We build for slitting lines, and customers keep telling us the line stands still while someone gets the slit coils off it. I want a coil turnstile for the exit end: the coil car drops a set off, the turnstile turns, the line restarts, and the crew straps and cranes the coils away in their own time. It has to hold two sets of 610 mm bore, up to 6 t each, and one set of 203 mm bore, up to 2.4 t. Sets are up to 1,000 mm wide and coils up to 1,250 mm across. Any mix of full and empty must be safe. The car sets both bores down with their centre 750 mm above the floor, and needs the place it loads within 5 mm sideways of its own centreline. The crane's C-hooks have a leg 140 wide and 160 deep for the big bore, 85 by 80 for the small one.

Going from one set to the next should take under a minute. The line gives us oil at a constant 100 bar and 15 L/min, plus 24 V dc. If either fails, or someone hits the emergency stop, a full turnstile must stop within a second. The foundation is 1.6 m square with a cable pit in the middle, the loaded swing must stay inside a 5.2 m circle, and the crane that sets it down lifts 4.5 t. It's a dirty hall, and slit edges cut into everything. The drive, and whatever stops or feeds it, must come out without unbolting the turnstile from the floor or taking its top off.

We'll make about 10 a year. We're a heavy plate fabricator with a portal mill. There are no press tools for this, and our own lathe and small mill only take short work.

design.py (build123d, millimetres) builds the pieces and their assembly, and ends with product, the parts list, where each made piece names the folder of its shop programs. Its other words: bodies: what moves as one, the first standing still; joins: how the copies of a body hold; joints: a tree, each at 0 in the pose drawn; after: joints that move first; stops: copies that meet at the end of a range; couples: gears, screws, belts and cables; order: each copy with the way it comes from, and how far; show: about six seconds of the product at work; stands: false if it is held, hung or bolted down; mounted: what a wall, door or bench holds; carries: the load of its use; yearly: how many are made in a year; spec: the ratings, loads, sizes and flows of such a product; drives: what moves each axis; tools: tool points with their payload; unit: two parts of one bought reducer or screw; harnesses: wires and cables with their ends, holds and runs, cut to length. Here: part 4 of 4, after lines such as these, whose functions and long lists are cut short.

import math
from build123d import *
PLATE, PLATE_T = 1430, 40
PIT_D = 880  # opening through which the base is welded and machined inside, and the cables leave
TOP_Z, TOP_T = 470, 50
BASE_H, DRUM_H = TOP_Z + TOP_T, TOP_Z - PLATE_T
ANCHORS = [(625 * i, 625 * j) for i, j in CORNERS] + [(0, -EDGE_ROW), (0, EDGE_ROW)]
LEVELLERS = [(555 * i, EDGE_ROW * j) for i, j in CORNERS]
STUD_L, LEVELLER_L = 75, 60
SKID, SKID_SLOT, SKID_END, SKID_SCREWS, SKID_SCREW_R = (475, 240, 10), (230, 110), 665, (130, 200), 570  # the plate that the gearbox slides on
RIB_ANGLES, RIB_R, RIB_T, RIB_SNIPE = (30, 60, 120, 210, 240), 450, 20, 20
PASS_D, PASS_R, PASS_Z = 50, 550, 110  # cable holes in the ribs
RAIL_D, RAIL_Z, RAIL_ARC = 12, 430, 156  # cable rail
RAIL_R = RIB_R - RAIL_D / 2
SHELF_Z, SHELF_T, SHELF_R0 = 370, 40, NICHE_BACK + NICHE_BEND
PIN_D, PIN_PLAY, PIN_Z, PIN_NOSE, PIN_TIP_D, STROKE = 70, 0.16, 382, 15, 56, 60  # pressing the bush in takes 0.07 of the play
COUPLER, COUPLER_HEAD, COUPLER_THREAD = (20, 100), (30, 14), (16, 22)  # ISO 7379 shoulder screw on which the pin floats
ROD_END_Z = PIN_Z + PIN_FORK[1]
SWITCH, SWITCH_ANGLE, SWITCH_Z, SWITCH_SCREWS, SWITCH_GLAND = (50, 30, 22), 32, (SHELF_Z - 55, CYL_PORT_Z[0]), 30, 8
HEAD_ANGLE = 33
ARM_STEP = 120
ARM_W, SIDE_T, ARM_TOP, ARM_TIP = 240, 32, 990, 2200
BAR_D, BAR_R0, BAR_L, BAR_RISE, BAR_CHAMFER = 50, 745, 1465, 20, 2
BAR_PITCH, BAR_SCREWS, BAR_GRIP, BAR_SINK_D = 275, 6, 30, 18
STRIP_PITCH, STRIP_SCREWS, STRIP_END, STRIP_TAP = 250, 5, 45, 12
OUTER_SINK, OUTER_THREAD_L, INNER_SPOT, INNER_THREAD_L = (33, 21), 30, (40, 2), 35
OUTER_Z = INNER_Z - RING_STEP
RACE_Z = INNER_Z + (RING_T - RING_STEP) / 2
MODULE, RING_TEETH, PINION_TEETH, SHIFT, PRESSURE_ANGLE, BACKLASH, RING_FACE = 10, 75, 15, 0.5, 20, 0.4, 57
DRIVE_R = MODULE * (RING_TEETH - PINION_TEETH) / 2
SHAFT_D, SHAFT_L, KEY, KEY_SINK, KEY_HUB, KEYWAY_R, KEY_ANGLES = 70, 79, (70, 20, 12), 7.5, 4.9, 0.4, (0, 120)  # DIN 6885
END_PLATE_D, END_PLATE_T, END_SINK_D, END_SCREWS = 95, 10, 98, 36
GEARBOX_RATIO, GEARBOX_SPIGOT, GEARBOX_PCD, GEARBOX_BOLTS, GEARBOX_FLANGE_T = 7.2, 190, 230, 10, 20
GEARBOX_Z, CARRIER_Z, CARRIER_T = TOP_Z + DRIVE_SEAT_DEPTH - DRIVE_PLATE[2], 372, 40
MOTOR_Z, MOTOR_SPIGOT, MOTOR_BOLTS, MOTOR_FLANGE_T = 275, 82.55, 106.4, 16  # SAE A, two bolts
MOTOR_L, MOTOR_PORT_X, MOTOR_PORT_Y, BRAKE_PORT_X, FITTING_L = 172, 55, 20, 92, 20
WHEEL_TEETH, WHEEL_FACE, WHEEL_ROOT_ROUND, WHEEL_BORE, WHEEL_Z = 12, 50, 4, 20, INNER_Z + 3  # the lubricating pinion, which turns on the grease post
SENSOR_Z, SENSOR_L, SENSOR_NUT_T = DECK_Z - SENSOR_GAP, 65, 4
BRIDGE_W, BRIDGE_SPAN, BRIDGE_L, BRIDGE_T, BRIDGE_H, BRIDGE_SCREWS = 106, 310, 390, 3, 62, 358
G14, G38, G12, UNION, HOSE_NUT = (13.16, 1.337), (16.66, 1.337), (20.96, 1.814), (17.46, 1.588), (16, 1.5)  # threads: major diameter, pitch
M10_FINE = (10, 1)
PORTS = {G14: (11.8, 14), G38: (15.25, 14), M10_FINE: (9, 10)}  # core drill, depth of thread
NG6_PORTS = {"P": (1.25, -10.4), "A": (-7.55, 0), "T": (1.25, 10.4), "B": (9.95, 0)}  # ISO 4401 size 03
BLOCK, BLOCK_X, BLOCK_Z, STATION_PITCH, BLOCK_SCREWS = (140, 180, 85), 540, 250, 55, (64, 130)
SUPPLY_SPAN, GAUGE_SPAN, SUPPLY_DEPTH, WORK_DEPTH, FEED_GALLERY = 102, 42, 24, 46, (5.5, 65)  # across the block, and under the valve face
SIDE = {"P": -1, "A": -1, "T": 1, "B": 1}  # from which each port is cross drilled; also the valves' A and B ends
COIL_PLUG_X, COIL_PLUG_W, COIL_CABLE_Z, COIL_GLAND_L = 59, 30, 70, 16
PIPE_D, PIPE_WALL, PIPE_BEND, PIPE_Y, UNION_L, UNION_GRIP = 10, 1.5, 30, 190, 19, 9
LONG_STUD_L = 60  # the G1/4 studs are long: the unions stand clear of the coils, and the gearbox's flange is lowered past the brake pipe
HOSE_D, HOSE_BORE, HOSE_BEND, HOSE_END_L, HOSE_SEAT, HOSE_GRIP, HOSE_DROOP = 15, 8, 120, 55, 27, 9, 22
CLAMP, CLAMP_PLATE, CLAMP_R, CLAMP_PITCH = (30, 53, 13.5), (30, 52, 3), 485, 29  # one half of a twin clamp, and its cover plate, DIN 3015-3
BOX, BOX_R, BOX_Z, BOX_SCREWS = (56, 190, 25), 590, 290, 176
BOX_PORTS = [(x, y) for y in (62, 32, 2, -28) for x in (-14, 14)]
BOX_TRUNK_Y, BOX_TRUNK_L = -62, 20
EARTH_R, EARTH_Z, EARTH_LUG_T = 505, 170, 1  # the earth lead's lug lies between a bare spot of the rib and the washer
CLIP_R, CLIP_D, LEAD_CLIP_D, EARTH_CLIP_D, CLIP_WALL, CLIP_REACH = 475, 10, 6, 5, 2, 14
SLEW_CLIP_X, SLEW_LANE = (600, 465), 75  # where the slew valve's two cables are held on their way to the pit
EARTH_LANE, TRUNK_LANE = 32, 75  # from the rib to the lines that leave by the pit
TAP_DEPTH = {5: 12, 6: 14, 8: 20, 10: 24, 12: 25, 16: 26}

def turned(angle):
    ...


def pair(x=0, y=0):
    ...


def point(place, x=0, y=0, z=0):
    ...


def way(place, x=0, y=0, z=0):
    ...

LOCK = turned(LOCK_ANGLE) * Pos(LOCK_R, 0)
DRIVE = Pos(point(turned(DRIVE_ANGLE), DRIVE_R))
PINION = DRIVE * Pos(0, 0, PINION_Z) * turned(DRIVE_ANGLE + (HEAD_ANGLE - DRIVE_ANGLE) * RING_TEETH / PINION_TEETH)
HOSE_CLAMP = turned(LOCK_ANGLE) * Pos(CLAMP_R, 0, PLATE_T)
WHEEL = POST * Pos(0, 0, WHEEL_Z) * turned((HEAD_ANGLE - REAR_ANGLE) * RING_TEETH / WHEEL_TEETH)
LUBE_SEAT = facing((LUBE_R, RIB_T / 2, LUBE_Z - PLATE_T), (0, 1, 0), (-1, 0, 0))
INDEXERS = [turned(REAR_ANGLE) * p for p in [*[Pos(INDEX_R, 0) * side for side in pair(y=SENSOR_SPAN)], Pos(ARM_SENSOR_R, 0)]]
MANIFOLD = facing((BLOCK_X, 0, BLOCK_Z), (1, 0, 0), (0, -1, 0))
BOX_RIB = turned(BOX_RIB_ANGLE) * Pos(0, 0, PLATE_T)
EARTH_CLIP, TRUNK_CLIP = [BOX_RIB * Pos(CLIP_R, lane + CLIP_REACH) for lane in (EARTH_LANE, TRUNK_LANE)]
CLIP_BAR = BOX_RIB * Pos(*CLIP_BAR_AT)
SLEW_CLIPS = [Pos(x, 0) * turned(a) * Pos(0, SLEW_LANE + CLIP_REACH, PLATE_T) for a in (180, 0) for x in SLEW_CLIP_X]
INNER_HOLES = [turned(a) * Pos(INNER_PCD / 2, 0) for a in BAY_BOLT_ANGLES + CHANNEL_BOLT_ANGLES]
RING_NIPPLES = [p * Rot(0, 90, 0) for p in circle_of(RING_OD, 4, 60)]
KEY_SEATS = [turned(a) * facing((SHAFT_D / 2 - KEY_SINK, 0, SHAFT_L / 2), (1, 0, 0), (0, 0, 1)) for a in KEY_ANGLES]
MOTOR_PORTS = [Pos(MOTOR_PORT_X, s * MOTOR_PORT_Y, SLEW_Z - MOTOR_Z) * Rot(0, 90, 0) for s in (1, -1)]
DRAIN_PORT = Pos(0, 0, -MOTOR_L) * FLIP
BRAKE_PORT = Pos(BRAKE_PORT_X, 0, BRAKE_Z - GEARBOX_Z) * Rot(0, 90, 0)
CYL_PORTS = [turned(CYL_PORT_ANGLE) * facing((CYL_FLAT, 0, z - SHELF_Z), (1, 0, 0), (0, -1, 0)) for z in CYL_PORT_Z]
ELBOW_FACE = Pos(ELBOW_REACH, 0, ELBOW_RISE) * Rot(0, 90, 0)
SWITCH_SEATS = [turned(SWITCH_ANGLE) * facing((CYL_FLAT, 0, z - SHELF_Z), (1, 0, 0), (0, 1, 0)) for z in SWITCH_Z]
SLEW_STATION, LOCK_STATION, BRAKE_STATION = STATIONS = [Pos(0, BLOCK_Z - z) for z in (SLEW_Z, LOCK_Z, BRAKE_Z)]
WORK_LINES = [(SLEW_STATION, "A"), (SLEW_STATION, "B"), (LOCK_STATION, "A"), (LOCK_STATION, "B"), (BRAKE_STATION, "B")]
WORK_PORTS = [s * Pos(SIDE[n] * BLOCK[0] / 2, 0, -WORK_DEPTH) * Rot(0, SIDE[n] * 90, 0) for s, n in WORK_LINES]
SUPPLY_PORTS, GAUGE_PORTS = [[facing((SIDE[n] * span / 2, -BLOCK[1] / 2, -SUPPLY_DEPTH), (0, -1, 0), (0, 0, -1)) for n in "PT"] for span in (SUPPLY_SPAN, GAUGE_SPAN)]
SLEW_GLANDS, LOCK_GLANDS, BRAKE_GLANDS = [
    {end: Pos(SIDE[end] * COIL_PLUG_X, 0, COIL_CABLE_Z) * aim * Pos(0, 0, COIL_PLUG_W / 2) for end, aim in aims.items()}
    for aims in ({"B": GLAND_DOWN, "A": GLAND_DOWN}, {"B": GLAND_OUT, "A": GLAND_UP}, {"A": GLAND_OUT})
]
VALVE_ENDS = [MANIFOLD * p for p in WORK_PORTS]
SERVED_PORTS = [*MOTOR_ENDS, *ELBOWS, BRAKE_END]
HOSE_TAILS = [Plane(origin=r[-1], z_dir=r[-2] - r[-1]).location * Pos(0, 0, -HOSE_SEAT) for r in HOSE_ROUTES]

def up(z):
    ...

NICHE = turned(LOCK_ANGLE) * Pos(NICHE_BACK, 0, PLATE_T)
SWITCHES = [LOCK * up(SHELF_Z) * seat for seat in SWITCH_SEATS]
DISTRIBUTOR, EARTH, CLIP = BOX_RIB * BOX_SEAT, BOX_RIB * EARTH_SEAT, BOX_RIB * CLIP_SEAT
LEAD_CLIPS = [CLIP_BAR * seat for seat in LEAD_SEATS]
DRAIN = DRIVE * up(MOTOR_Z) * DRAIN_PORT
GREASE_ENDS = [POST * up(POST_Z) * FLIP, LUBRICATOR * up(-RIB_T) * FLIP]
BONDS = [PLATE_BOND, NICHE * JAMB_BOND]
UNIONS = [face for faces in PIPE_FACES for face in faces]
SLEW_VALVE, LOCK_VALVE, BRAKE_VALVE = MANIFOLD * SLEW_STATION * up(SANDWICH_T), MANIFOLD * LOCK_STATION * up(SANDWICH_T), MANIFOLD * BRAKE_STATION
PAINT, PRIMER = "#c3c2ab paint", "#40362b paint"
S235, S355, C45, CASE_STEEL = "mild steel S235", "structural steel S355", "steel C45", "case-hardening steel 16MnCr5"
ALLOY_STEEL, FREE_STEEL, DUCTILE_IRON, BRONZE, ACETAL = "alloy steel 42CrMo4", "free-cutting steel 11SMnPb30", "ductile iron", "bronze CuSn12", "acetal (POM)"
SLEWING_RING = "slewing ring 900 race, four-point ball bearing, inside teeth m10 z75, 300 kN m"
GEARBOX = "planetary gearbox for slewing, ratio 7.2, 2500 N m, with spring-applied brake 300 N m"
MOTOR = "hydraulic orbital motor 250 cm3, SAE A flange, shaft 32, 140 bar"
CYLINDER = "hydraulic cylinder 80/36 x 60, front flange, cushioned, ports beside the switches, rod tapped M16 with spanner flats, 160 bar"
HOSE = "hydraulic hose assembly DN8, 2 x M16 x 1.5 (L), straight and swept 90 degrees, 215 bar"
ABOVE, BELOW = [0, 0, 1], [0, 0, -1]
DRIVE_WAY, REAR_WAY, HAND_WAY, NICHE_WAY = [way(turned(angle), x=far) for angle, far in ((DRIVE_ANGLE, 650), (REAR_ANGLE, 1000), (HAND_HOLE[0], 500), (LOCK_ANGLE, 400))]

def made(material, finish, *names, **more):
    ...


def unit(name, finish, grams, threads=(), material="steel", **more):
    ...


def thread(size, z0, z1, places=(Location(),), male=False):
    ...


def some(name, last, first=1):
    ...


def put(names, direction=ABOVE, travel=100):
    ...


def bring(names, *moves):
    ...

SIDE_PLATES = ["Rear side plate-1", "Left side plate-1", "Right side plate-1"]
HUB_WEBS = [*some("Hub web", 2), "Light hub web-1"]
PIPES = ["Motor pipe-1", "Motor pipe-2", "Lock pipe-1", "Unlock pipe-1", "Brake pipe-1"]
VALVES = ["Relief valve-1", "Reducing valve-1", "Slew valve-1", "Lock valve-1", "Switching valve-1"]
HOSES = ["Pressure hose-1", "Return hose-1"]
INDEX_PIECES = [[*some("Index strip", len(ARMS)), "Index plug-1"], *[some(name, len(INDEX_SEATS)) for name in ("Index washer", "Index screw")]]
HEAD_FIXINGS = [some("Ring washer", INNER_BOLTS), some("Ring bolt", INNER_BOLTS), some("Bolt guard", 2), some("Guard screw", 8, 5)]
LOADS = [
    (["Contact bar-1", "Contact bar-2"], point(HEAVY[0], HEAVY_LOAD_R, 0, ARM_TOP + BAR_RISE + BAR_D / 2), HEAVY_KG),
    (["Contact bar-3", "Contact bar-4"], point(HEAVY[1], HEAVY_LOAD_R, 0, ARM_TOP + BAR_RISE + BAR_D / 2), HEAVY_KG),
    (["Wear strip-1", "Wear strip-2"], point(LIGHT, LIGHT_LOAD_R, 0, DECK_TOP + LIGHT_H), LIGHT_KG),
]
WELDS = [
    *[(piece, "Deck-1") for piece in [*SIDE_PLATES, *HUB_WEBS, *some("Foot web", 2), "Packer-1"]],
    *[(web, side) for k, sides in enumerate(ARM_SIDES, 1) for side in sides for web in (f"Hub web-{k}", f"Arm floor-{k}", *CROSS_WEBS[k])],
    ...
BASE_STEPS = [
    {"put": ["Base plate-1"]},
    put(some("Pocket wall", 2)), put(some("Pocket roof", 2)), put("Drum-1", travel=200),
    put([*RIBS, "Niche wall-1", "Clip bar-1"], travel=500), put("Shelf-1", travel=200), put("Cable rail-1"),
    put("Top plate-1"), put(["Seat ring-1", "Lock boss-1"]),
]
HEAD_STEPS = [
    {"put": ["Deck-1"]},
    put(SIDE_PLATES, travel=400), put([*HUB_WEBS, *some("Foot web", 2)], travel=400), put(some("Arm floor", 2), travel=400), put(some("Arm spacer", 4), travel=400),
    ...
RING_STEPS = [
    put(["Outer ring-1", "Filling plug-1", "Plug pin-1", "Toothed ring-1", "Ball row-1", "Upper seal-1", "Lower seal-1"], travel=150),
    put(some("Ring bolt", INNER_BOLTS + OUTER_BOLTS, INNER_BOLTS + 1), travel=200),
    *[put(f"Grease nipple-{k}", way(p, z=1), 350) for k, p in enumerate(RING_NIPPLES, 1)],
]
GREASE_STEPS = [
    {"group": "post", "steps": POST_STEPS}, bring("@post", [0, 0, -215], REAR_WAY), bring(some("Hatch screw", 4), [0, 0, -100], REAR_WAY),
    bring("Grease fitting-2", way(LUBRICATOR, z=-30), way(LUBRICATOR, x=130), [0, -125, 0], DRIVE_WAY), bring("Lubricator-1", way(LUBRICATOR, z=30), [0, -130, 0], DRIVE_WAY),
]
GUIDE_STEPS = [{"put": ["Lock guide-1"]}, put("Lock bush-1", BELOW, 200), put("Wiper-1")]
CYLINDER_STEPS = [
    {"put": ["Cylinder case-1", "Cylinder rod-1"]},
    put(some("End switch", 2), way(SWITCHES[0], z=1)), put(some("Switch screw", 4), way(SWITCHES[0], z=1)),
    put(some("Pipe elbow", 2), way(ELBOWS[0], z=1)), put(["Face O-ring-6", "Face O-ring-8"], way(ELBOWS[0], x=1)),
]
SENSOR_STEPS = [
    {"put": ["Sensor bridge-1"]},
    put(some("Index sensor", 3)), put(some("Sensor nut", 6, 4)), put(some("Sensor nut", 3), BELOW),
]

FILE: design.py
# The plate's bolts are drawn tight once the jack screws have set the backlash, gauged at the open mesh before the head goes on.
DRIVE_PLATE_STEPS = [
    *[bring(names, [0, 0, -120], [DRIVE_R, 0, 0], REAR_WAY) for names in ("Drive plate-1", some("Drive washer", 4), some("Drive bolt", 4))],
    *[bring(names, [0, 0, -120], REAR_WAY) for names in (some("Jack block", 2), some("Block screw", 4))],
    *[bring(some(name, 2), [60, 0, 0], [0, 0, -120], REAR_WAY) for name in ("Jack screw", "Jack nut")],
]
DRIVE_STEPS = [
    {"put": ["Gearbox case-1", "Gearbox output-1", "Gearbox input-1"]},
    *[put(f"Pinion key-{k}", way(PINION * seat, z=1)) for k, seat in enumerate(KEY_SEATS, 1)],
    put("Pinion-1"), put("End plate-1"), put(some("End plate screw", 2)), put("Small pipe stud-6", [1, 0, 0]), put("Face O-ring-10", [1, 0, 0]),
]
MOTOR_STEPS = [
    {"put": ["Motor case-1", "Motor shaft-1"]},
    put(["Motor key-1", *some("Large pipe stud", 2)], [1, 0, 0]), put(["Face O-ring-2", "Face O-ring-4"], [1, 0, 0]), put("Drain fitting-1", BELOW),
]
# The gearbox is pushed in on the skid plate. Two M12 rods, screwed through its flange into the drive plate, guide it, and their nuts wind it up or down.
# The motor follows by the same opening, and dips into the skid plate's slot to pass under the gearbox.
DRIVE_FITTING_STEPS = [
    bring("Skid plate-1", [0, 0, 20], DRIVE_WAY), bring(some("Skid screw", 4), [0, 0, 40], DRIVE_WAY),
    {"group": "drive", "steps": DRIVE_STEPS}, bring("@drive", [0, 0, PLATE_T + SKID[2] - MOTOR_Z], DRIVE_WAY),
    bring(some("Gearbox screw", GEARBOX_BOLTS), [0, 0, -250], DRIVE_WAY),
    {"group": "motor", "steps": MOTOR_STEPS}, bring("@motor", [0, 0, -72], [-110, 0, 0], [0, 0, 45], DRIVE_WAY),
    *[bring(f"Motor screw-{k}", [0, 0, -50], [0, side * 20, 0], DRIVE_WAY) for k, side in ((1, -1), (2, 1))],
]
VALVE_STEPS = [
    {"put": ["Manifold-1"]},
    put(some("Sealing ring", 3), [0, -1, 0]), put("Sealing ring-4", [0, 1, 0]), put(some("Test coupling", 3)),
    put([*some("Screw plug", 3), "Small pipe stud-2", "Small pipe stud-4", "Small pipe stud-5"], [0, -1, 0]),
    put(["Screw plug-4", "Small pipe stud-1", "Small pipe stud-3"], [0, 1, 0]), put(some("Supply stud", 2)),
    put(["Face O-ring-3", "Face O-ring-7", "Face O-ring-9"], [0, -1, 0]), put(["Face O-ring-1", "Face O-ring-5"], [0, 1, 0]),
    *[step for k, valve in enumerate(VALVES, 1) for step in (
        {"group": f"valve {k}", "steps": [{"put": [valve]}, put(some("Valve O-ring", 4 * k, 4 * k - 3), [-1, 0, 0])]}, put(f"@valve {k}", [1, 0, 0], 150))],
    put([*some("Stack screw", 8), *some("Valve screw", 4)], [1, 0, 0], 150),
    put("Valve stand-1", [-1, 0, 0], 150), put(some("Manifold screw", 4), [-1, 0, 0]),
]
# The flat-faced pipe ends slide in sideways between their studs, with the nuts pushed back.
# The motor's pipes and the brake's pass the drive's window; the lock's pass the rear one, and are swung into place in the niche's slot.
PIPE_PATHS = {
    **{k: [[0, 0, -112], [-600, 0, 0], [0, -side * 75, 0], 2 * DRIVE_WAY] for k, side in ((1, 1), (2, -1))},
    3: [[-80, 200, 0], [-140, 1120, 80], [60, 60, -60], REAR_WAY],
    4: [[-120, 320, 0], [-140, 1100, 0], [60, 60, 0], REAR_WAY],
    5: [[-100, 0, 0], [0, 80, 0], 2 * DRIVE_WAY],
}

PIPE_SWINGS = {k: {"turn": {"at": at, "axis": ABOVE, "angle": 30}} for k, at in ((3, NICHE.position), (4, [BLOCK_X - WORK_DEPTH, NICHE.position.Y, 0]))}


def pipe_steps(k):
    sleeves = [put(f"Braze sleeve-{n}", way(UNIONS[n - 1], z=-1), 20) for n in (2 * k - 1, 2 * k)]
    return [{"group": f"pipe {k}", "steps": [{"put": [PIPES[k - 1]]}, *sleeves]}, {**bring(f"@pipe {k}", *PIPE_PATHS[k]), **PIPE_SWINGS.get(k, {})}]


def union_nuts(*numbers):
    return [{"put": [f"Union nut-{n}"], "along": PIPES[(n - 1) // 2]} for n in numbers]


LOCK_PIPE_STEPS = [
    *pipe_steps(4), *union_nuts(7), *pipe_steps(3), *union_nuts(5),
    bring(some("Pipe clamp", 2), NICHE_WAY), *[bring(names, way(LOCK, y=70), NICHE_WAY) for names in (some("Pipe clamp", 4, 3), some("Pipe clamp screw", 4))],
]
# The hoses are fed in by the hand hole, over the manifold, and drawn out through the niche; in service the old hose pulls the new one after it.
HOSE_STEPS = [
    bring("Hose clamp-1", [0, 0, 30], NICHE_WAY),
    *[bring([HOSES[k - 1], f"Swept hose end-{k}", f"Hose end-{k}"], [0, 0, 12], [140, 0, 0], [0, 0, -30], HAND_WAY) for k in (1, 2)],
    *[bring(name, [0, 0, 42], NICHE_WAY) for name in ("Hose clamp-2", "Clamp plate-1", "Clamp screw-1")],
]
# The cylinder comes and goes by the niche's front, with pipes and hoses in place.
CYLINDER_FITTING_STEPS = [
    {"group": "cylinder", "steps": CYLINDER_STEPS}, bring("@cylinder", [0, 0, -24], way(LOCK, y=10), NICHE_WAY),
    bring(some("Cylinder screw", 4), [0, 0, -120], NICHE_WAY), *union_nuts(6, 8),
]
ELECTRIC_STEPS = [
    *[bring(names, way(DISTRIBUTOR, z=50), way(BOX_RIB, x=-300), [0, 100, rise], HAND_WAY)
      for names, rise in (("Grommet-1", 150), ("Distributor-1", -8), (some("Distributor screw", 2), -8), ("Earth washer-1", 100), ("Earth screw-1", 100))],
    *[bring(name, way(CLIP, z=30), way(BOX_RIB, x=-200), [200, 200, 150], HAND_WAY) for name in ("Cable clip-1", "Clip screw-1")],
    *[bring(names, [0, 0, 60], [0, 150, 150], HAND_WAY) for names in (["Cable clip-2", "Earth clip-1"], some("Clip screw", 3, 2))],
    *[bring(names, way(CLIP_BAR, x=-200), HAND_WAY) for names in (some("Lead clip", 3), some("Clip screw", 6, 4))],
    *[bring(names, [0, 0, 200], HAND_WAY) for names in (some("Lead clip", 7, 4), some("Clip screw", 10, 7))],
]


def box_port(k):
    return {"on": "Distributor-1", "by": "M12 4", "at": point(DISTRIBUTOR, *BOX_PORTS[k], BOX[2]), "out": way(DISTRIBUTOR, z=1), "row": ABOVE, "keyed": "numbered sleeve"}


def sensor_cable(port, sensor, signal):
    cores = [["+24V", "1", "1", "brown", 0.03], ["0V", "3", "3", "blue", 0.03], [signal, "4", "4", "black", 0.01]]
    return {"kind": "3x0.34 cable", "d": 4.7, "from": port, "to": sensor, "cores": cores}


def coil_lead(copy, gland):
    return {"on": copy, "by": "lead", "at": point(gland, z=COIL_GLAND_L), "out": way(gland, z=1)}


def coil_harness(net, row, copy, gland, to_clip, to_coil):
    return {
        "name": f"{net} coil",
        "ends": {"box": box_port(2 * row), "coil": coil_lead(copy, gland)},
        "holds": {"clip": clipped(f"Lead clip-{row + 1}", LEAD_CLIPS[row], LEAD_CLIP_D)},
        "runs": [["box", to_clip, "clip", to_coil, "coil"]],
        "cables": [{"kind": "2x0.75 cable", "d": 5.3, "from": "box", "to": "coil", "cores": [[net, "4", "1", "brown", 1.25], ["0V", "3", "2", "blue", 1.25]]}],
    }


def slew_harness(net, k, end):
    """Each coil of the proportional valve has a screened pair of its own to the amplifier, which earths the screen."""
    clips = {name: clipped(f"Lead clip-{len(LEAD_CLIPS) + n + 1}", SLEW_CLIPS[n], LEAD_CLIP_D) for n, name in enumerate(("floor", "sill"), 2 * k)}
    return {
        "name": f"{net} coil",
        "ends": {"coil": coil_lead("Slew valve-1", SLEW_VALVE * SLEW_GLANDS[end]), "amplifier": {"by": "open", "at": [PIT_D / 2 - 50, -SIDE[end] * SLEW_LANE, 2], "out": ABOVE}},
        "holds": clips,
        "runs": [["coil", 149, "floor", 136, "sill", 100, "amplifier"]],
        "cables": [{"kind": "2x0.75 screened cable", "d": 6.1, "from": "coil", "to": "amplifier", "cores": [[f"{net}+", "1", "1", "brown", 1.25], [f"{net}-", "2", "2", "blue", 1.25]]}],
    }


def clipped(copy, seat, d):
    return {"by": copy, "at": point(seat, 0, -CLIP_REACH, d / 2 + CLIP_WALL), "along": way(seat, x=1)}


def into_pit(lane):
    return {"by": "open", "at": point(BOX_RIB, PIT_D / 2 - 40, lane, 2 - PLATE_T), "out": ABOVE}


RAIL_TIES = {f"t{k}": {"tie": "Cable rail-1", "at": point(turned(a), RAIL_R - RAIL_D, 0, RAIL_Z), "along": way(turned(a), y=-1)} for k, a in enumerate((70, 52.5, 35, 17.5, 0, -17.5), 1)}
INDEX_HARNESS = {
    "name": "Index sensors", "after": "Bridge screw-2",
    "ends": {
        "p1": box_port(1), "p2": box_port(3), "p3": box_port(5),
        **{f"s{k}": {"on": f"Index sensor-{k}", "by": "M12 4", "at": point(p, z=SENSOR_Z - SENSOR_L), "out": BELOW, "row": [1, 0, 0], "keyed": "numbered sleeve"} for k, p in enumerate(INDEXERS, 1)},
    },
    "holds": RAIL_TIES,
    "runs": [
        ["s1", 235, [90, 490, 420], "t1"], ["s2", 365, [-50, 490, 420], "t1"], ["s3", 340, [25, 520, 420], "t1"],
        ["t1", 135, "t2", 135, "t3", 135, "t4", 135, "t5", 135, "t6"],
        ["t6", 210, "p1"], ["t6", 225, "p2"], ["t6", 250, "p3"],
    ],
    "cables": [sensor_cable("p1", "s1", "INDEX1"), sensor_cable("p2", "s2", "INDEX2"), sensor_cable("p3", "s3", "HEAVY")],
}
LOCK_HARNESS = {
    "name": "Lock switches",
    "ends": {
        "p1": box_port(6), "p2": box_port(7),
        **{f"s{k}": {"on": f"End switch-{k}", "by": "lead", "at": point(p, -SWITCH[0] / 2 - SWITCH_GLAND, 0, SWITCH[2] / 2), "out": way(p, x=-1)} for k, p in enumerate(SWITCHES, 1)},
    },
    "holds": {
        "hose": {"tie": "Return hose-1", "at": point(HOSE_CLAMP, 150, CLAMP_PITCH / 2, CLAMP[2] + 12), "along": way(LOCK, x=-1)},
        "rib": clipped("Cable clip-1", CLIP, CLIP_D),
        "fork": {"at": point(LOCK, 89, 3, 110), "along": BELOW},
    },
    "runs": [
        ["s1", 285, point(LOCK, 93, 12, 285), point(LOCK, 80, 80, 232), point(LOCK, 96, 35, 165), "fork"],
        ["s2", 74, "fork"],
        {"via": ["fork", 115, "hose"], "cover": "ties"},
        ["hose", 420, point(HOSE_CLAMP, 25, 22, 42), point(HOSE_CLAMP, -90, 110, 60), "rib"],
        ["rib", 395, point(BOX_RIB, PASS_R + 5, 0, PASS_Z - PLATE_T - 5), point(BOX_RIB, 560, 125, 150), point(BOX_RIB, 598, 130, 215), "p1"],
        ["rib", 320, point(BOX_RIB, PASS_R - 5, 0, PASS_Z - PLATE_T + 5), point(BOX_RIB, 555, 100, 150), "p2"],
    ],
    "cables": [sensor_cable("p1", "s1", "LOCKED"), sensor_cable("p2", "s2", "FREE")],
}
EARTH_HARNESS = {
    "name": "Earth",
    "ends": {
        "frame": {"on": "Earth screw-1", "by": "ring M6", "at": point(EARTH), "out": BELOW, "row": way(EARTH, z=1)},
        "plant": into_pit(EARTH_LANE),
    },
    "holds": {"sill": clipped("Earth clip-1", EARTH_CLIP, EARTH_CLIP_D)},
    "runs": [["frame", 140, point(BOX_RIB, EARTH_R + 5, EARTH_LANE, 40), "sill", 100, "plant"]],
    "wires": [["PE", "frame.1", "plant.1", "6 mm2 green-yellow"]],
}
TRUNK_CORES = [  # net, pin of the M23 plug, colour, amps
    ("UNLOCK", 15, "white", 1.25), ("INDEX1", 5, "green", 0.01), ("BRAKE", 16, "yellow", 1.25), ("INDEX2", 3, "grey", 0.01),
    ("LOCK", 17, "pink", 1.25), ("HEAVY", 2, "red", 0.01), ("LOCKED", 11, "black", 0.01), ("FREE", 1, "violet", 0.01),
    ("+24V", 19, "brown 1 mm2", 0.15), ("0V", 6, "blue 1 mm2", 2.65), ("PE", 12, "green-yellow 1 mm2", 0),
]
TRUNK_HARNESS = {
    "name": "Control cable",
    "ends": {
        "box": {"on": "Distributor-1", "by": "M23 19", "at": point(DISTRIBUTOR, 0, BOX_TRUNK_Y, BOX[2] + BOX_TRUNK_L), "out": way(DISTRIBUTOR, z=1), "row": way(DISTRIBUTOR, x=1), "exit": BELOW},
        "cabinet": into_pit(TRUNK_LANE),
    },
    "holds": {"sill": clipped("Cable clip-2", TRUNK_CLIP, CLIP_D)},
    "runs": [["box", 265, point(BOX_RIB, BOX_R - 15, TRUNK_LANE, 35), "sill", 103, "cabinet"]],
    # Eight cores of 0.5 mm2 and three of 1 mm2
    "cables": [{"kind": "11x0.5 cable", "d": 9.6, "from": "box", "to": "cabinet", "cores": [[net, str(pin), str(k), *core] for k, (net, pin, *core) in enumerate(TRUNK_CORES, 1)]}],
}
DRAIN_HARNESS = {
    "name": "Leak oil",
    "ends": {
        "motor": {"on": "Motor case-1", "drawn": "Drain fitting-1", "by": "fitting", "at": point(DRAIN, z=FITTING_L), "out": BELOW},
        "tank": {"by": "open", "at": point(DRIVE, z=5), "out": ABOVE},
    },
    "runs": [["motor", 81, "tank"]],
    "cables": [{"kind": "PU hose 8x5", "d": 8, "from": "motor", "to": "tank"}],
}
GREASE_HARNESS = {
    "name": "Gear grease", "after": "Lubricator-1",
    "ends": {
        end: {"on": copy, "drawn": f"Grease fitting-{k}", "by": "fitting", "at": point(seat, z=FITTING_L), "out": way(seat, z=1)}
        for k, (end, copy, seat) in enumerate(zip(("post", "rib"), ("Grease post-1", "Lubricator rib-1"), GREASE_ENDS), 1)
    },
    "runs": [["rib", 565, [-330, 330, 300], [-150, 290, 330], "post"]],
    "cables": [{"kind": "PU hose 8x5", "d": 8, "from": "rib", "to": "post"}],
}

product = {
    "name": "Three-arm coil turnstile",
    "yearly": 10,
    "pieces": {
        **made(S235, PAINT, "Drum", "Niche wall", inside=PRIMER),
        **made(S235, PAINT, "Top plate", "Lock boss", "Pocket wall", "Pocket roof", "Socket cover", "Anchor washer"),
        **made(S235, PAINT, "Base plate", threads=thread(20, 0, PLATE_T, [Pos(*p) for p in LEVELLERS])),
        **made(S235, PRIMER, "Lubricator rib", threads=thread(G14, 0, -RIB_T, [LUBE_SEAT])),
        **made(S235, PRIMER, "Seat ring", "Rib", "Distributor rib", "Cable rail", "Clip bar", "Shelf"),
        **made(S355, PAINT, "Deck", "Rear side plate", "Left side plate", "Right side plate", "Hub top", "Hub web", "Light hub web", "Foot web", "Arm floor", "Arm spacer", "Packer", "Pointer"),
        **made(S355, PRIMER, "Drive plate", "Valve stand"),
        **made(S355, "#45463f paint", "Keel", "Filler"),
        **made(C45, "blackened steel", "End plate", "Jack block"),
        **made(C45, "blackened steel", "Manifold", threads=thread(G38, 0, -PORTS[G38][1], SUPPLY_PORTS) + thread(G14, 0, -PORTS[G14][1], WORK_PORTS + GAUGE_PORTS)),
        **made(ALLOY_STEEL, "blackened steel", "Contact bar"),  # bars and strips: 30 HRC as sold, against the coils' slit edges
        **made(ALLOY_STEEL, "polished steel", "Wear strip"),
        **made(DUCTILE_IRON, PAINT, "Lock guide"),
        **made(CASE_STEEL, "steel", "Lock socket", "Lock pin"),
        **made(BRONZE, "bronze", "Lock bush"),
        **made(ALLOY_STEEL, "steel", "Pinion"),
        **made(FREE_STEEL, "zinc steel", "Grease post", threads=thread(G14, 0, PORTS[G14][1])),
        **made(ACETAL, "black plastic", "Index strip", "Index plug"),
        **made(S235, "zinc steel", "Gear guard", "Bolt guard", "Skid plate", "Sensor bridge", "Grease hatch"),
        **made(S235, "zinc steel", "Motor pipe", "Lock pipe", "Unlock pipe", "Brake pipe"),
        "Outer ring": unit(SLEWING_RING, "blackened steel", 81000, thread(M10_FINE, 0, -10, [up(RACE_Z - OUTER_Z) * p for p in RING_NIPPLES]), ALLOY_STEEL),
        "Filling plug": unit(SLEWING_RING, "blackened steel", 300, material=ALLOY_STEEL),
        "Plug pin": unit(SLEWING_RING, "steel", 25),
        "Toothed ring": unit(SLEWING_RING, "blackened steel", 74000, thread(20, INNER_THREAD_L, 0, INNER_HOLES), ALLOY_STEEL),
        "Ball row": unit(SLEWING_RING, "steel", 8000, material="bearing steel 100Cr6"),
        "Upper seal": unit(SLEWING_RING, "black rubber", 70, material="rubber NBR"),
        "Lower seal": unit(SLEWING_RING, "black rubber", 70, material="rubber NBR"),
        "Gearbox case": unit(GEARBOX, "dark grey paint", 38000, thread(12, 0, 26, [up(MOTOR_Z - GEARBOX_Z) * p for p in pair(y=MOTOR_BOLTS)]) + thread(G14, 0, -13, [BRAKE_PORT]), DUCTILE_IRON),
        "Gearbox output": unit(GEARBOX, "steel", 12000, thread(10, SHAFT_L, SHAFT_L - 22, pair(y=END_SCREWS))),
        "Gearbox input": unit(GEARBOX, "steel", 1000),
        "Motor case": unit(MOTOR, "black paint", 7500, thread(G12, 0, -15, MOTOR_PORTS) + thread(G14, 0, -13, [DRAIN_PORT]), "cast iron"),
        "Motor shaft": unit(MOTOR, "steel", 1100),
        "Cylinder case": unit(CYLINDER, "#4a3c2c paint", 20000, thread(G12, 0, -15, CYL_PORTS) + thread(5, 0, -10, [seat * p for seat in SWITCH_SEATS for p in pair(x=SWITCH_SCREWS)])),
        "Cylinder rod": unit(CYLINDER, "chrome", 3200, thread(COUPLER_THREAD[0], 0, -TAP_DEPTH[16], [up(ROD_END_Z - SHELF_Z)])),
        "Coupling screw": unit("shoulder screw 20 x 100, M16, ISO 7379, 12.9", "blackened steel", 346, thread(COUPLER_THREAD[0], 0, -COUPLER_THREAD[1], male=True)),
        "Wiper": unit("rod wiper 70 x 80 x 7/10, metal cased", "black rubber", 25, material="rubber NBR"),
        "End switch": unit("inductive end-of-stroke sensor for cylinders, PNP 24 V, with cable", "#b9a558 plastic", 150, material="zinc"),
        "Index sensor": unit("inductive sensor M18, flush, 5 mm, PNP 24 V, plug M12", "nickel", 55, thread((18, 1), 0, -46, male=True), "brass"),
        "Sensor nut": unit("lock nut M18 x 1, 24 across flats", "nickel", 8, thread((18, 1), 0, SENSOR_NUT_T), "brass"),
        "Distributor": unit("passive distribution box 8 x M12, plug M23 19-pin, 24 V 12 A, IP67", "black plastic", 380, material="PBT-GF30 V0"),
        "Slew valve": unit("proportional directional valve NG6, 4/3, pressure compensated, centre with A and B open to T, 24 V dc 30 W, 10 L/min", "dark grey paint", 2000, material="cast iron"),
        "Lock valve": unit("directional valve NG6, 4/3 spring centred, all ports closed, coil on the A end gives P-B and A-T, on the B end P-A and B-T, 24 V dc 30 W, 60 L/min", "dark grey paint", 2000, material="cast iron"),
        "Switching valve": unit("directional valve NG6, 4/2 spring return, at rest P-A and B-T, coil on the A end gives P-B and A-T, 24 V dc 30 W, 60 L/min", "dark grey paint", 1500, material="cast iron"),
        "Relief valve": unit("sandwich valve NG6, cross-port relief A B, set to 90 bar", "black", 1100),
        "Reducing valve": unit("sandwich valve NG6, reducing P, set to 30 bar, orifice 2", "black", 1000),
        "Small pipe stud": unit("long flat-face stud fitting ISO 8434-3, pipe 10, G1/4", "zinc steel", 135, thread(G14, 0, -12, male=True) + thread(UNION, LONG_STUD_L - 11, LONG_STUD_L, male=True)),
        "Large pipe stud": unit("flat-face stud fitting ISO 8434-3, pipe 10, G1/2", "zinc steel", 85, thread(G12, 0, -12, male=True) + thread(UNION, 8, UNION_L, male=True)),
        "Pipe elbow": unit("adjustable flat-face elbow fitting ISO 8434-3, pipe 10, G1/2", "zinc steel", 185, thread(G12, 0, -12, male=True) + thread(UNION, 0, -11, [ELBOW_FACE], male=True)),
        "Pipe clamp": unit("half of a pipe clamp DIN 3015-1, 10 mm", "black plastic", 13, material="PA6"),
        "Union nut": unit("union nut 11/16-16, ISO 8434-3, pipe 10", "zinc steel", 27, thread(UNION, 0, -UNION_GRIP)),
        "Braze sleeve": unit("braze sleeve ISO 8434-3, pipe 10", "zinc steel", 6),
        "Supply stud": unit("straight stud fitting G3/8 to M16 x 1.5 (L)", "zinc steel", 50, thread(G38, 0, -12, male=True) + thread(HOSE_NUT, 8, UNION_L, male=True)),
        "Pressure hose": unit(HOSE, "#57524a rubber", 250, material="rubber with wire braid", flexible=True),
        "Return hose": unit(HOSE, "#57524a rubber", 250, material="rubber with wire braid", flexible=True),
        "Hose end": unit(HOSE, "zinc steel", 70, thread(HOSE_NUT, 0, HOSE_GRIP)),
        "Swept hose end": unit(HOSE, "zinc steel", 80, thread(HOSE_NUT, 0, HOSE_GRIP)),
        "Hose clamp": unit("half of a twin clamp DIN 3015-3, 15 mm", "black plastic", 15, material="PA6"),
        "Clamp plate": unit("cover plate for a twin clamp DIN 3015-3, 52 x 30", "zinc steel", 35),
        "Drain fitting": unit("tube fitting G1/4 for 8 mm leak-oil hose", "nickel", 28, thread(G14, 0, -9, male=True), "brass"),
        "Grease fitting": unit("push-in fitting G1/4 for 8 mm grease hose", "nickel", 28, thread(G14, 0, -9, male=True), "brass"),
        "Lubricator": unit("automatic single-point lubricator, 120 cm3 of open-gear grease in 12 months, G1/4", "grey plastic", 300, thread(G14, 0, -9, male=True), "PA6"),
        "Lubricating pinion": unit("lubricating pinion m10 z12, 50 wide, bore 20, polyurethane", "#b5452a plastic", 650, material="TPU"),
        "Axle washer": unit("large or penny washer M6, 25 x 1.5, zinc steel", "zinc steel", 5.4),
        "Cable clip": unit("lined cable clip 10 mm, M5", "zinc steel", 7),
        "Lead clip": unit("lined cable clip 6 mm, M5", "zinc steel", 5),
        "Earth clip": unit("lined cable clip 5 mm, M5", "zinc steel", 5),
        "Grommet": unit("rubber grommet for a 50 mm hole, 50 x 42, 20 mm wall", "black rubber", 20, material="rubber NBR"),
        "Test coupling": unit("test coupling M16 x 2 with cap, ISO 15171-2, stud G1/4", "zinc steel", 75, thread(G14, 0, -12, male=True)),
        "Sealing ring": unit("flat sealing ring DIN 7603 10 x 13.5 x 1, copper, for M10", "copper", 0.55, material="copper, annealed"),
        "Screw plug": unit("screw plug DIN908 M10x1, steel, hexagon socket 5", "zinc steel", 8, thread(M10_FINE, 0, -8, male=True)),
        "Grease nipple": unit("cone-head lubricating nipple, M10 x 1", "zinc steel", 6, thread(M10_FINE, 0, -5.5, male=True)),
        "Pinion key": unit("parallel key DIN6885 A 20 x 12 x 70, steel C45", "steel", 124),
        "Motor key": unit("parallel key DIN6885 A 10 x 8 x 45, steel C45", "steel", 27),
        "Anchor stud": unit("foundation stud M30, as it stands above the grout", "steel", 400, thread(30, 0, -STUD_L, male=True)),  # its shank is bonded into the foundation
        **{name: {"bought": size} for name, size in {
            "Bonding screw": "ISO4017 M10x16", "Anchor nut": "ISO4032 M30", "Levelling screw": "ISO4026 M20x60", "Levelling nut": "ISO4035 M20",
            "Bar screw": "ISO4762 M10x50", "Strip screw": "ISO10642 M6x16", "Cover screw": "ISO10642 M6x16", "Pointer screw": "ISO4017 M6x20",
            "Index screw": "ISO4762 M6x16", "Ring washer": "ISO7089 M20", "Ring bolt": "ISO4762 M20x110", "Gearbox screw": "ISO4762 M12x40",
            "End plate screw": "ISO10642 M10x30", "Motor screw": "ISO4762 M12x40", "Guide screw": "ISO4762 M12x30", "Cylinder screw": "ISO4762 M16x55",
            "Switch screw": "ISO4762 M5x30", "Bridge screw": "ISO4017 M8x20", "Distributor screw": "ISO4762 M5x30", "Earth washer": "ISO7089 M6",
            "Earth screw": "ISO4017 M6x16", "Stand screw": "ISO4017 M12x25", "Manifold screw": "ISO4017 M8x20", "Stack screw": "ISO4762 M5x85",
            "Valve screw": "ISO4762 M5x45", "Clamp screw": "ISO4017 M8x40", "Clip screw": "ISO4762 M5x12", "Post screw": "ISO4017 M6x20",
            "Drive washer": "ISO7089 M20", "Drive bolt": "ISO4017 M20x60", "Block screw": "ISO4762 M10x50", "Jack screw": "ISO4026 M12x50",
            "Jack nut": "ISO4035 M12", "Guard screw": "ISO4017 M8x20", "Bridge washer": "ISO7089 M8", "Valve O-ring": "ORING 9.25x1.78",
            "Face O-ring": "ORING 9.25x1.78", "Index washer": "ISO7089 M6", "Axle screw": "ISO4017 M6x12", "Skid screw": "ISO10642 M8x25",
            "Hatch screw": "ISO4017 M8x25", "Pipe clamp screw": "ISO4762 M6x30"}.items()},
    },
    "bodies": {
        "base": ["Base plate-1"],
        "head": ["Deck-1", *SIDE_PLATES, "Hub top-1", *HUB_WEBS, *some("Foot web", 2), *some("Arm floor", 2), *some("Arm spacer", 4), "Packer-1", "Keel-1", "Filler-1",
                 *some("Contact bar", 4), *some("Bar screw", 4 * BAR_SCREWS), *some("Wear strip", 2), *some("Strip screw", 2 * STRIP_SCREWS),
                 *some("Lock socket", 3), *some("Socket cover", 3), *some("Cover screw", 12), *some("Pointer", 3), *some("Pointer screw", 6),
                 "Toothed ring-1", "Upper seal-1", *[copy for names in INDEX_PIECES + HEAD_FIXINGS for copy in names]],
        "pinion": ["Gearbox output-1", "Pinion-1", *some("Pinion key", 2), "End plate-1", *some("End plate screw", 2)],
        "rotor": ["Motor shaft-1", "Motor key-1", "Gearbox input-1"],
        "wheel": ["Lubricating pinion-1"],
        "pin": ["Cylinder rod-1", "Lock pin-1", "Coupling screw-1"],
    },
    "joins": [
        # The sleeves are silver brazed by torch, with the nuts already on the pipe.
        *[[sleeve, pipe, "solder"] for k, pipe in enumerate(PIPES, 1) for sleeve in some("Braze sleeve", 2 * k, 2 * k - 1)],
        *[[a, b, "weld"] for a, b in WELDS],
        *[[socket, "Deck-1", "press"] for socket in some("Lock socket", 3)],
        ["Lock bush-1", "Lock guide-1", "press"], ["Wiper-1", "Lock guide-1", "press"],
        # Only the ferrule is swaged on the hose; its nut turns freely
        *[[end, hose, "crimp"] for k, hose in enumerate(HOSES, 1) for end in (f"Swept hose end-{k}", f"Hose end-{k}")],
    ],
    "joints": [
        {"name": "slew", "type": "hinge", "on": "base", "moves": "head", "at": [0, 0, RACE_Z], "axis": ABOVE},
        {"name": "pinion", "type": "hinge", "on": "base", "moves": "pinion", "at": point(DRIVE, z=TOP_Z), "axis": ABOVE},
        {"name": "motor", "type": "hinge", "on": "base", "moves": "rotor", "at": point(DRIVE, z=MOTOR_Z), "axis": ABOVE},
        {"name": "greaser", "type": "hinge", "on": "base", "moves": "wheel", "at": point(WHEEL, z=WHEEL_FACE / 2), "axis": ABOVE},
        {"name": "lock", "type": "slide", "on": "base", "moves": "pin", "at": point(LOCK, z=TOP_Z), "axis": ABOVE, "range": [0, STROKE], "after": {"slew": -HEAD_ANGLE}},
    ],
    "stops": [{"joint": "lock", "at": at, "between": ["Cylinder rod-1", "Cylinder case-1"]} for at in (0, STROKE)],
    "couples": [
        {"follows": "pinion", "drive": "slew", "ratio": RING_TEETH / PINION_TEETH, "between": ["Pinion-1", "Toothed ring-1"]},
        {"follows": "motor", "drive": "pinion", "ratio": GEARBOX_RATIO, "between": ["Gearbox input-1", "Gearbox output-1"], "unit": True},
        {"follows": "greaser", "drive": "slew", "ratio": RING_TEETH / WHEEL_TEETH, "between": ["Lubricating pinion-1", "Toothed ring-1"]},
    ],
    "drives": [
        # 250 cm3 at 70 bar (relief 90) and 85% give 237 N m; x 7.2 x 5 at 92%. 9.5 L/min give 1 rpm.
        # Fully loaded, the ring takes 2000 N m and the head is at speed in 1 s. The centred valve lets the motor run free,
        # so the pin can centre the head, and in an emergency the brake alone stops it, in 0.4 s, with 2250 N m on the gearbox.
        {"joint": "slew", "by": ["Motor case-1", "Motor shaft-1"], "rated": 7800, "peak": 10000, "speed": 6, "brake": True},
        # Bore 80 and rod 36 at 30 bar: it pulls the rated force and pushes the peak.
        {"joint": "lock", "by": ["Cylinder case-1", "Cylinder rod-1"], "rated": 12000, "peak": 15000, "speed": 30, "brake": False},
    ],
    "tools": [{"on": on[0], "at": at, "payload_kg": kg} for on, at, kg in LOADS],
    "carries": [{"on": on, "newtons": round(kg * 9.81, -2)} for on, _, kg in LOADS],
    "stands": False,
    "mounted": ["Base plate-1", *some("Anchor stud", len(ANCHORS))],
    "order": [
        *BASE_STEPS,
        {"group": "guide", "steps": GUIDE_STEPS}, put("@guide", travel=200), put(some("Guide screw", 4)), put("Grease nipple-5", way(LOCK, x=1), 150),
        *ELECTRIC_STEPS, *RING_STEPS, *DRIVE_PLATE_STEPS,
        {"group": "sensors", "steps": SENSOR_STEPS}, put("@sensors"), put(some("Bridge washer", 2)), put(some("Bridge screw", 2)),
        # The valve block, slung round its stand, is slid in on a board through the drive's window.
        {"group": "valves", "steps": VALVE_STEPS}, bring("@valves", [0, 0, 20], 2.5 * DRIVE_WAY),
        *[bring(f"Stand screw-{k}", [0, 0, 35], [0, side * 90, 0], [60, 0, 140], HAND_WAY) for k, side in ((1, -1), (2, 1))],
        *LOCK_PIPE_STEPS, *pipe_steps(5), *union_nuts(9), *DRIVE_FITTING_STEPS, *union_nuts(10), *pipe_steps(1), *union_nuts(1, 2), *pipe_steps(2), *union_nuts(3, 4),
        *HOSE_STEPS, *CYLINDER_FITTING_STEPS,
        # The head is slung by its three arms. In service the pin and its screw come out upward, through a socket whose cover is off.
        put("Lock pin-1", travel=250), put("Coupling screw-1", travel=280),
        {"group": "head", "steps": HEAD_STEPS}, put("@head", travel=200), *[put(names, travel=550) for names in HEAD_FIXINGS],
        *[bring(names, [0, 0, -100], REAR_WAY) for names in ("Gear guard-1", some("Guard screw", 4))], *GREASE_STEPS,
        *[put(f"Bonding screw-{k}", way(seat, z=1), 250) for k, seat in enumerate(BONDS, 1)],
        put(some("Levelling screw", 4)), put(some("Levelling nut", 4)), put(some("Anchor stud", 6), BELOW),  # the machine is lowered over its studs
        *[step for name in ("Anchor washer", "Anchor nut") for step in (put(some(name, 4)), bring(f"{name}-5", [0, 0, 40], [0, -200, 0]), bring(f"{name}-6", [0, 0, 40], [0, 200, 0]))],
    ],
    # Supplies: 24 V dc, 4 A, from the line's cabinet (fuses there: 2 A for each coil, 1 A for the sensors) through the pit and the control cable to the distributor;
    # oil at a constant 100 bar, 15 L/min, filtered to 10 microns, from the line's pack to the two hoses. The slew valve takes 10 at most, so the brake stays fully open.
    # Port 1: unlock coil (A end: P to B, the rod side); 5: lock coil (B end: P to A, the cap end); 3: brake coil (A end: P to B, brake and feed gallery).
    # The slew valve's coils go straight to their amplifier. 1.25 A each, all cut by the desk's emergency stop.
    # Without current the brake valve joins P to its blind A, and B to T: the brake is on, slew and lock valve have no oil, and the pin stays where it is.
    # Ports 2 and 4: index sensors; 6: a heavy arm faces the car (read at a station); 7: pin locked (frees the car); 8: pin free (frees the slew valve).
    # Indexing, either way round: the search starts once both index sensors see steel. The first to meet a strip, 245 before the station, latches creep,
    # 1 deg/s, and stays over it. With all coils on (49,700 kg m2) the head slows from 6 deg/s in 76 of those 240, and in 217 if the ring takes only 700 N m.
    # The second, 5 before the station, centres the slew valve; the head rests from 6 short to 2 past at the pin, which catches 10 either side.
    # The lock coil is fed only when both have lain under the strip for 1.5 s; if one leaves it, the brake closes and the head then creeps back.
    "harnesses": [
        slew_harness("FORWARD", 0, "B"),
        slew_harness("REVERSE", 1, "A"),
        coil_harness("UNLOCK", 0, "Lock valve-1", LOCK_VALVE * LOCK_GLANDS["A"], 88, 280),
        coil_harness("BRAKE", 1, "Switching valve-1", BRAKE_VALVE * BRAKE_GLANDS["A"], 89, 210),
        coil_harness("LOCK", 2, "Lock valve-1", LOCK_VALVE * LOCK_GLANDS["B"], 92, 93),
        INDEX_HARNESS, LOCK_HARNESS, TRUNK_HARNESS, EARTH_HARNESS, DRAIN_HARNESS, GREASE_HARNESS,
    ],
    "show": [
        {"move": {"slew": -HEAD_ANGLE}, "seconds": 0.8},
        {"move": {"lock": STROKE}, "seconds": 0.5},
        *[step for k in (1, 2) for step in (
            {"move": {"lock": 0}, "seconds": 0.4},
            {"move": {"slew": -HEAD_ANGLE - k * ARM_STEP}, "seconds": 1.7},
            {"move": {"lock": STROKE}, "seconds": 0.4})],
    ],

    "spec": {
        "grams": 3600000,
        "size": [None, None, ARM_TOP + BAR_RISE + BAR_D / 2],
        "volts": 24, "watts": 95,
        "work": [
            {"drive": "motor", "by": "motor", "out": "slew", "travel": 360, "newtons": 6000000, "rated": 237000},
            {"drive": "lock", "by": "fluid", "out": "lock", "travel": STROKE, "newtons": 5000, "rated": 15000},
        ],
        # In work the motor's lines see 90 bar and the lock's 30; all are taken at the supply's 100
        "loads": [{"in": copy, "bar": 100} for copy in ["Manifold-1", *PIPES]],
        "flows": [
            *[{"of": "oil", "bar": bar, "in": point(tail, z=20), "out": point(MANIFOLD * BRAKE_STATION, *NG6_PORTS[port], -3), "bore": 5} for tail, port, bar in zip(HOSE_TAILS, "PT", (100, 5))],
            *[{"of": "oil", "bar": 100, "in": point(MANIFOLD * BRAKE_STATION, *NG6_PORTS["B"], -3), "out": point(MANIFOLD * station, *NG6_PORTS["P"], -3), "bore": 5} for station in STATIONS[:2]],
            *[{"of": "oil", "bar": 100, "in": point(MANIFOLD * station, *NG6_PORTS[port], -3), "out": point(end, z=-5), "bore": 5} for (station, port), end in zip(WORK_LINES, SERVED_PORTS)],
        ],
        "mates": [
            *[["Manifold-1", "NG6 subplate", point(MANIFOLD * station), way(MANIFOLD, z=1)] for station in STATIONS],
            ["Manifold-1", "G3/8 port", point(MANIFOLD * SUPPLY_PORTS[0]), ABOVE],
            ["Manifold-1", "G1/4 port", point(VALVE_ENDS[0]), way(VALVE_ENDS[0], z=1)],
            ["Pinion-1", "keyed hub 70"], ["Gearbox case-1", "SAE A mount"], ["Sensor bridge-1", "sensor bracket M18", point(INDEXERS[-1], z=BASE_H + BRIDGE_H), ABOVE],
        ],
    },
}
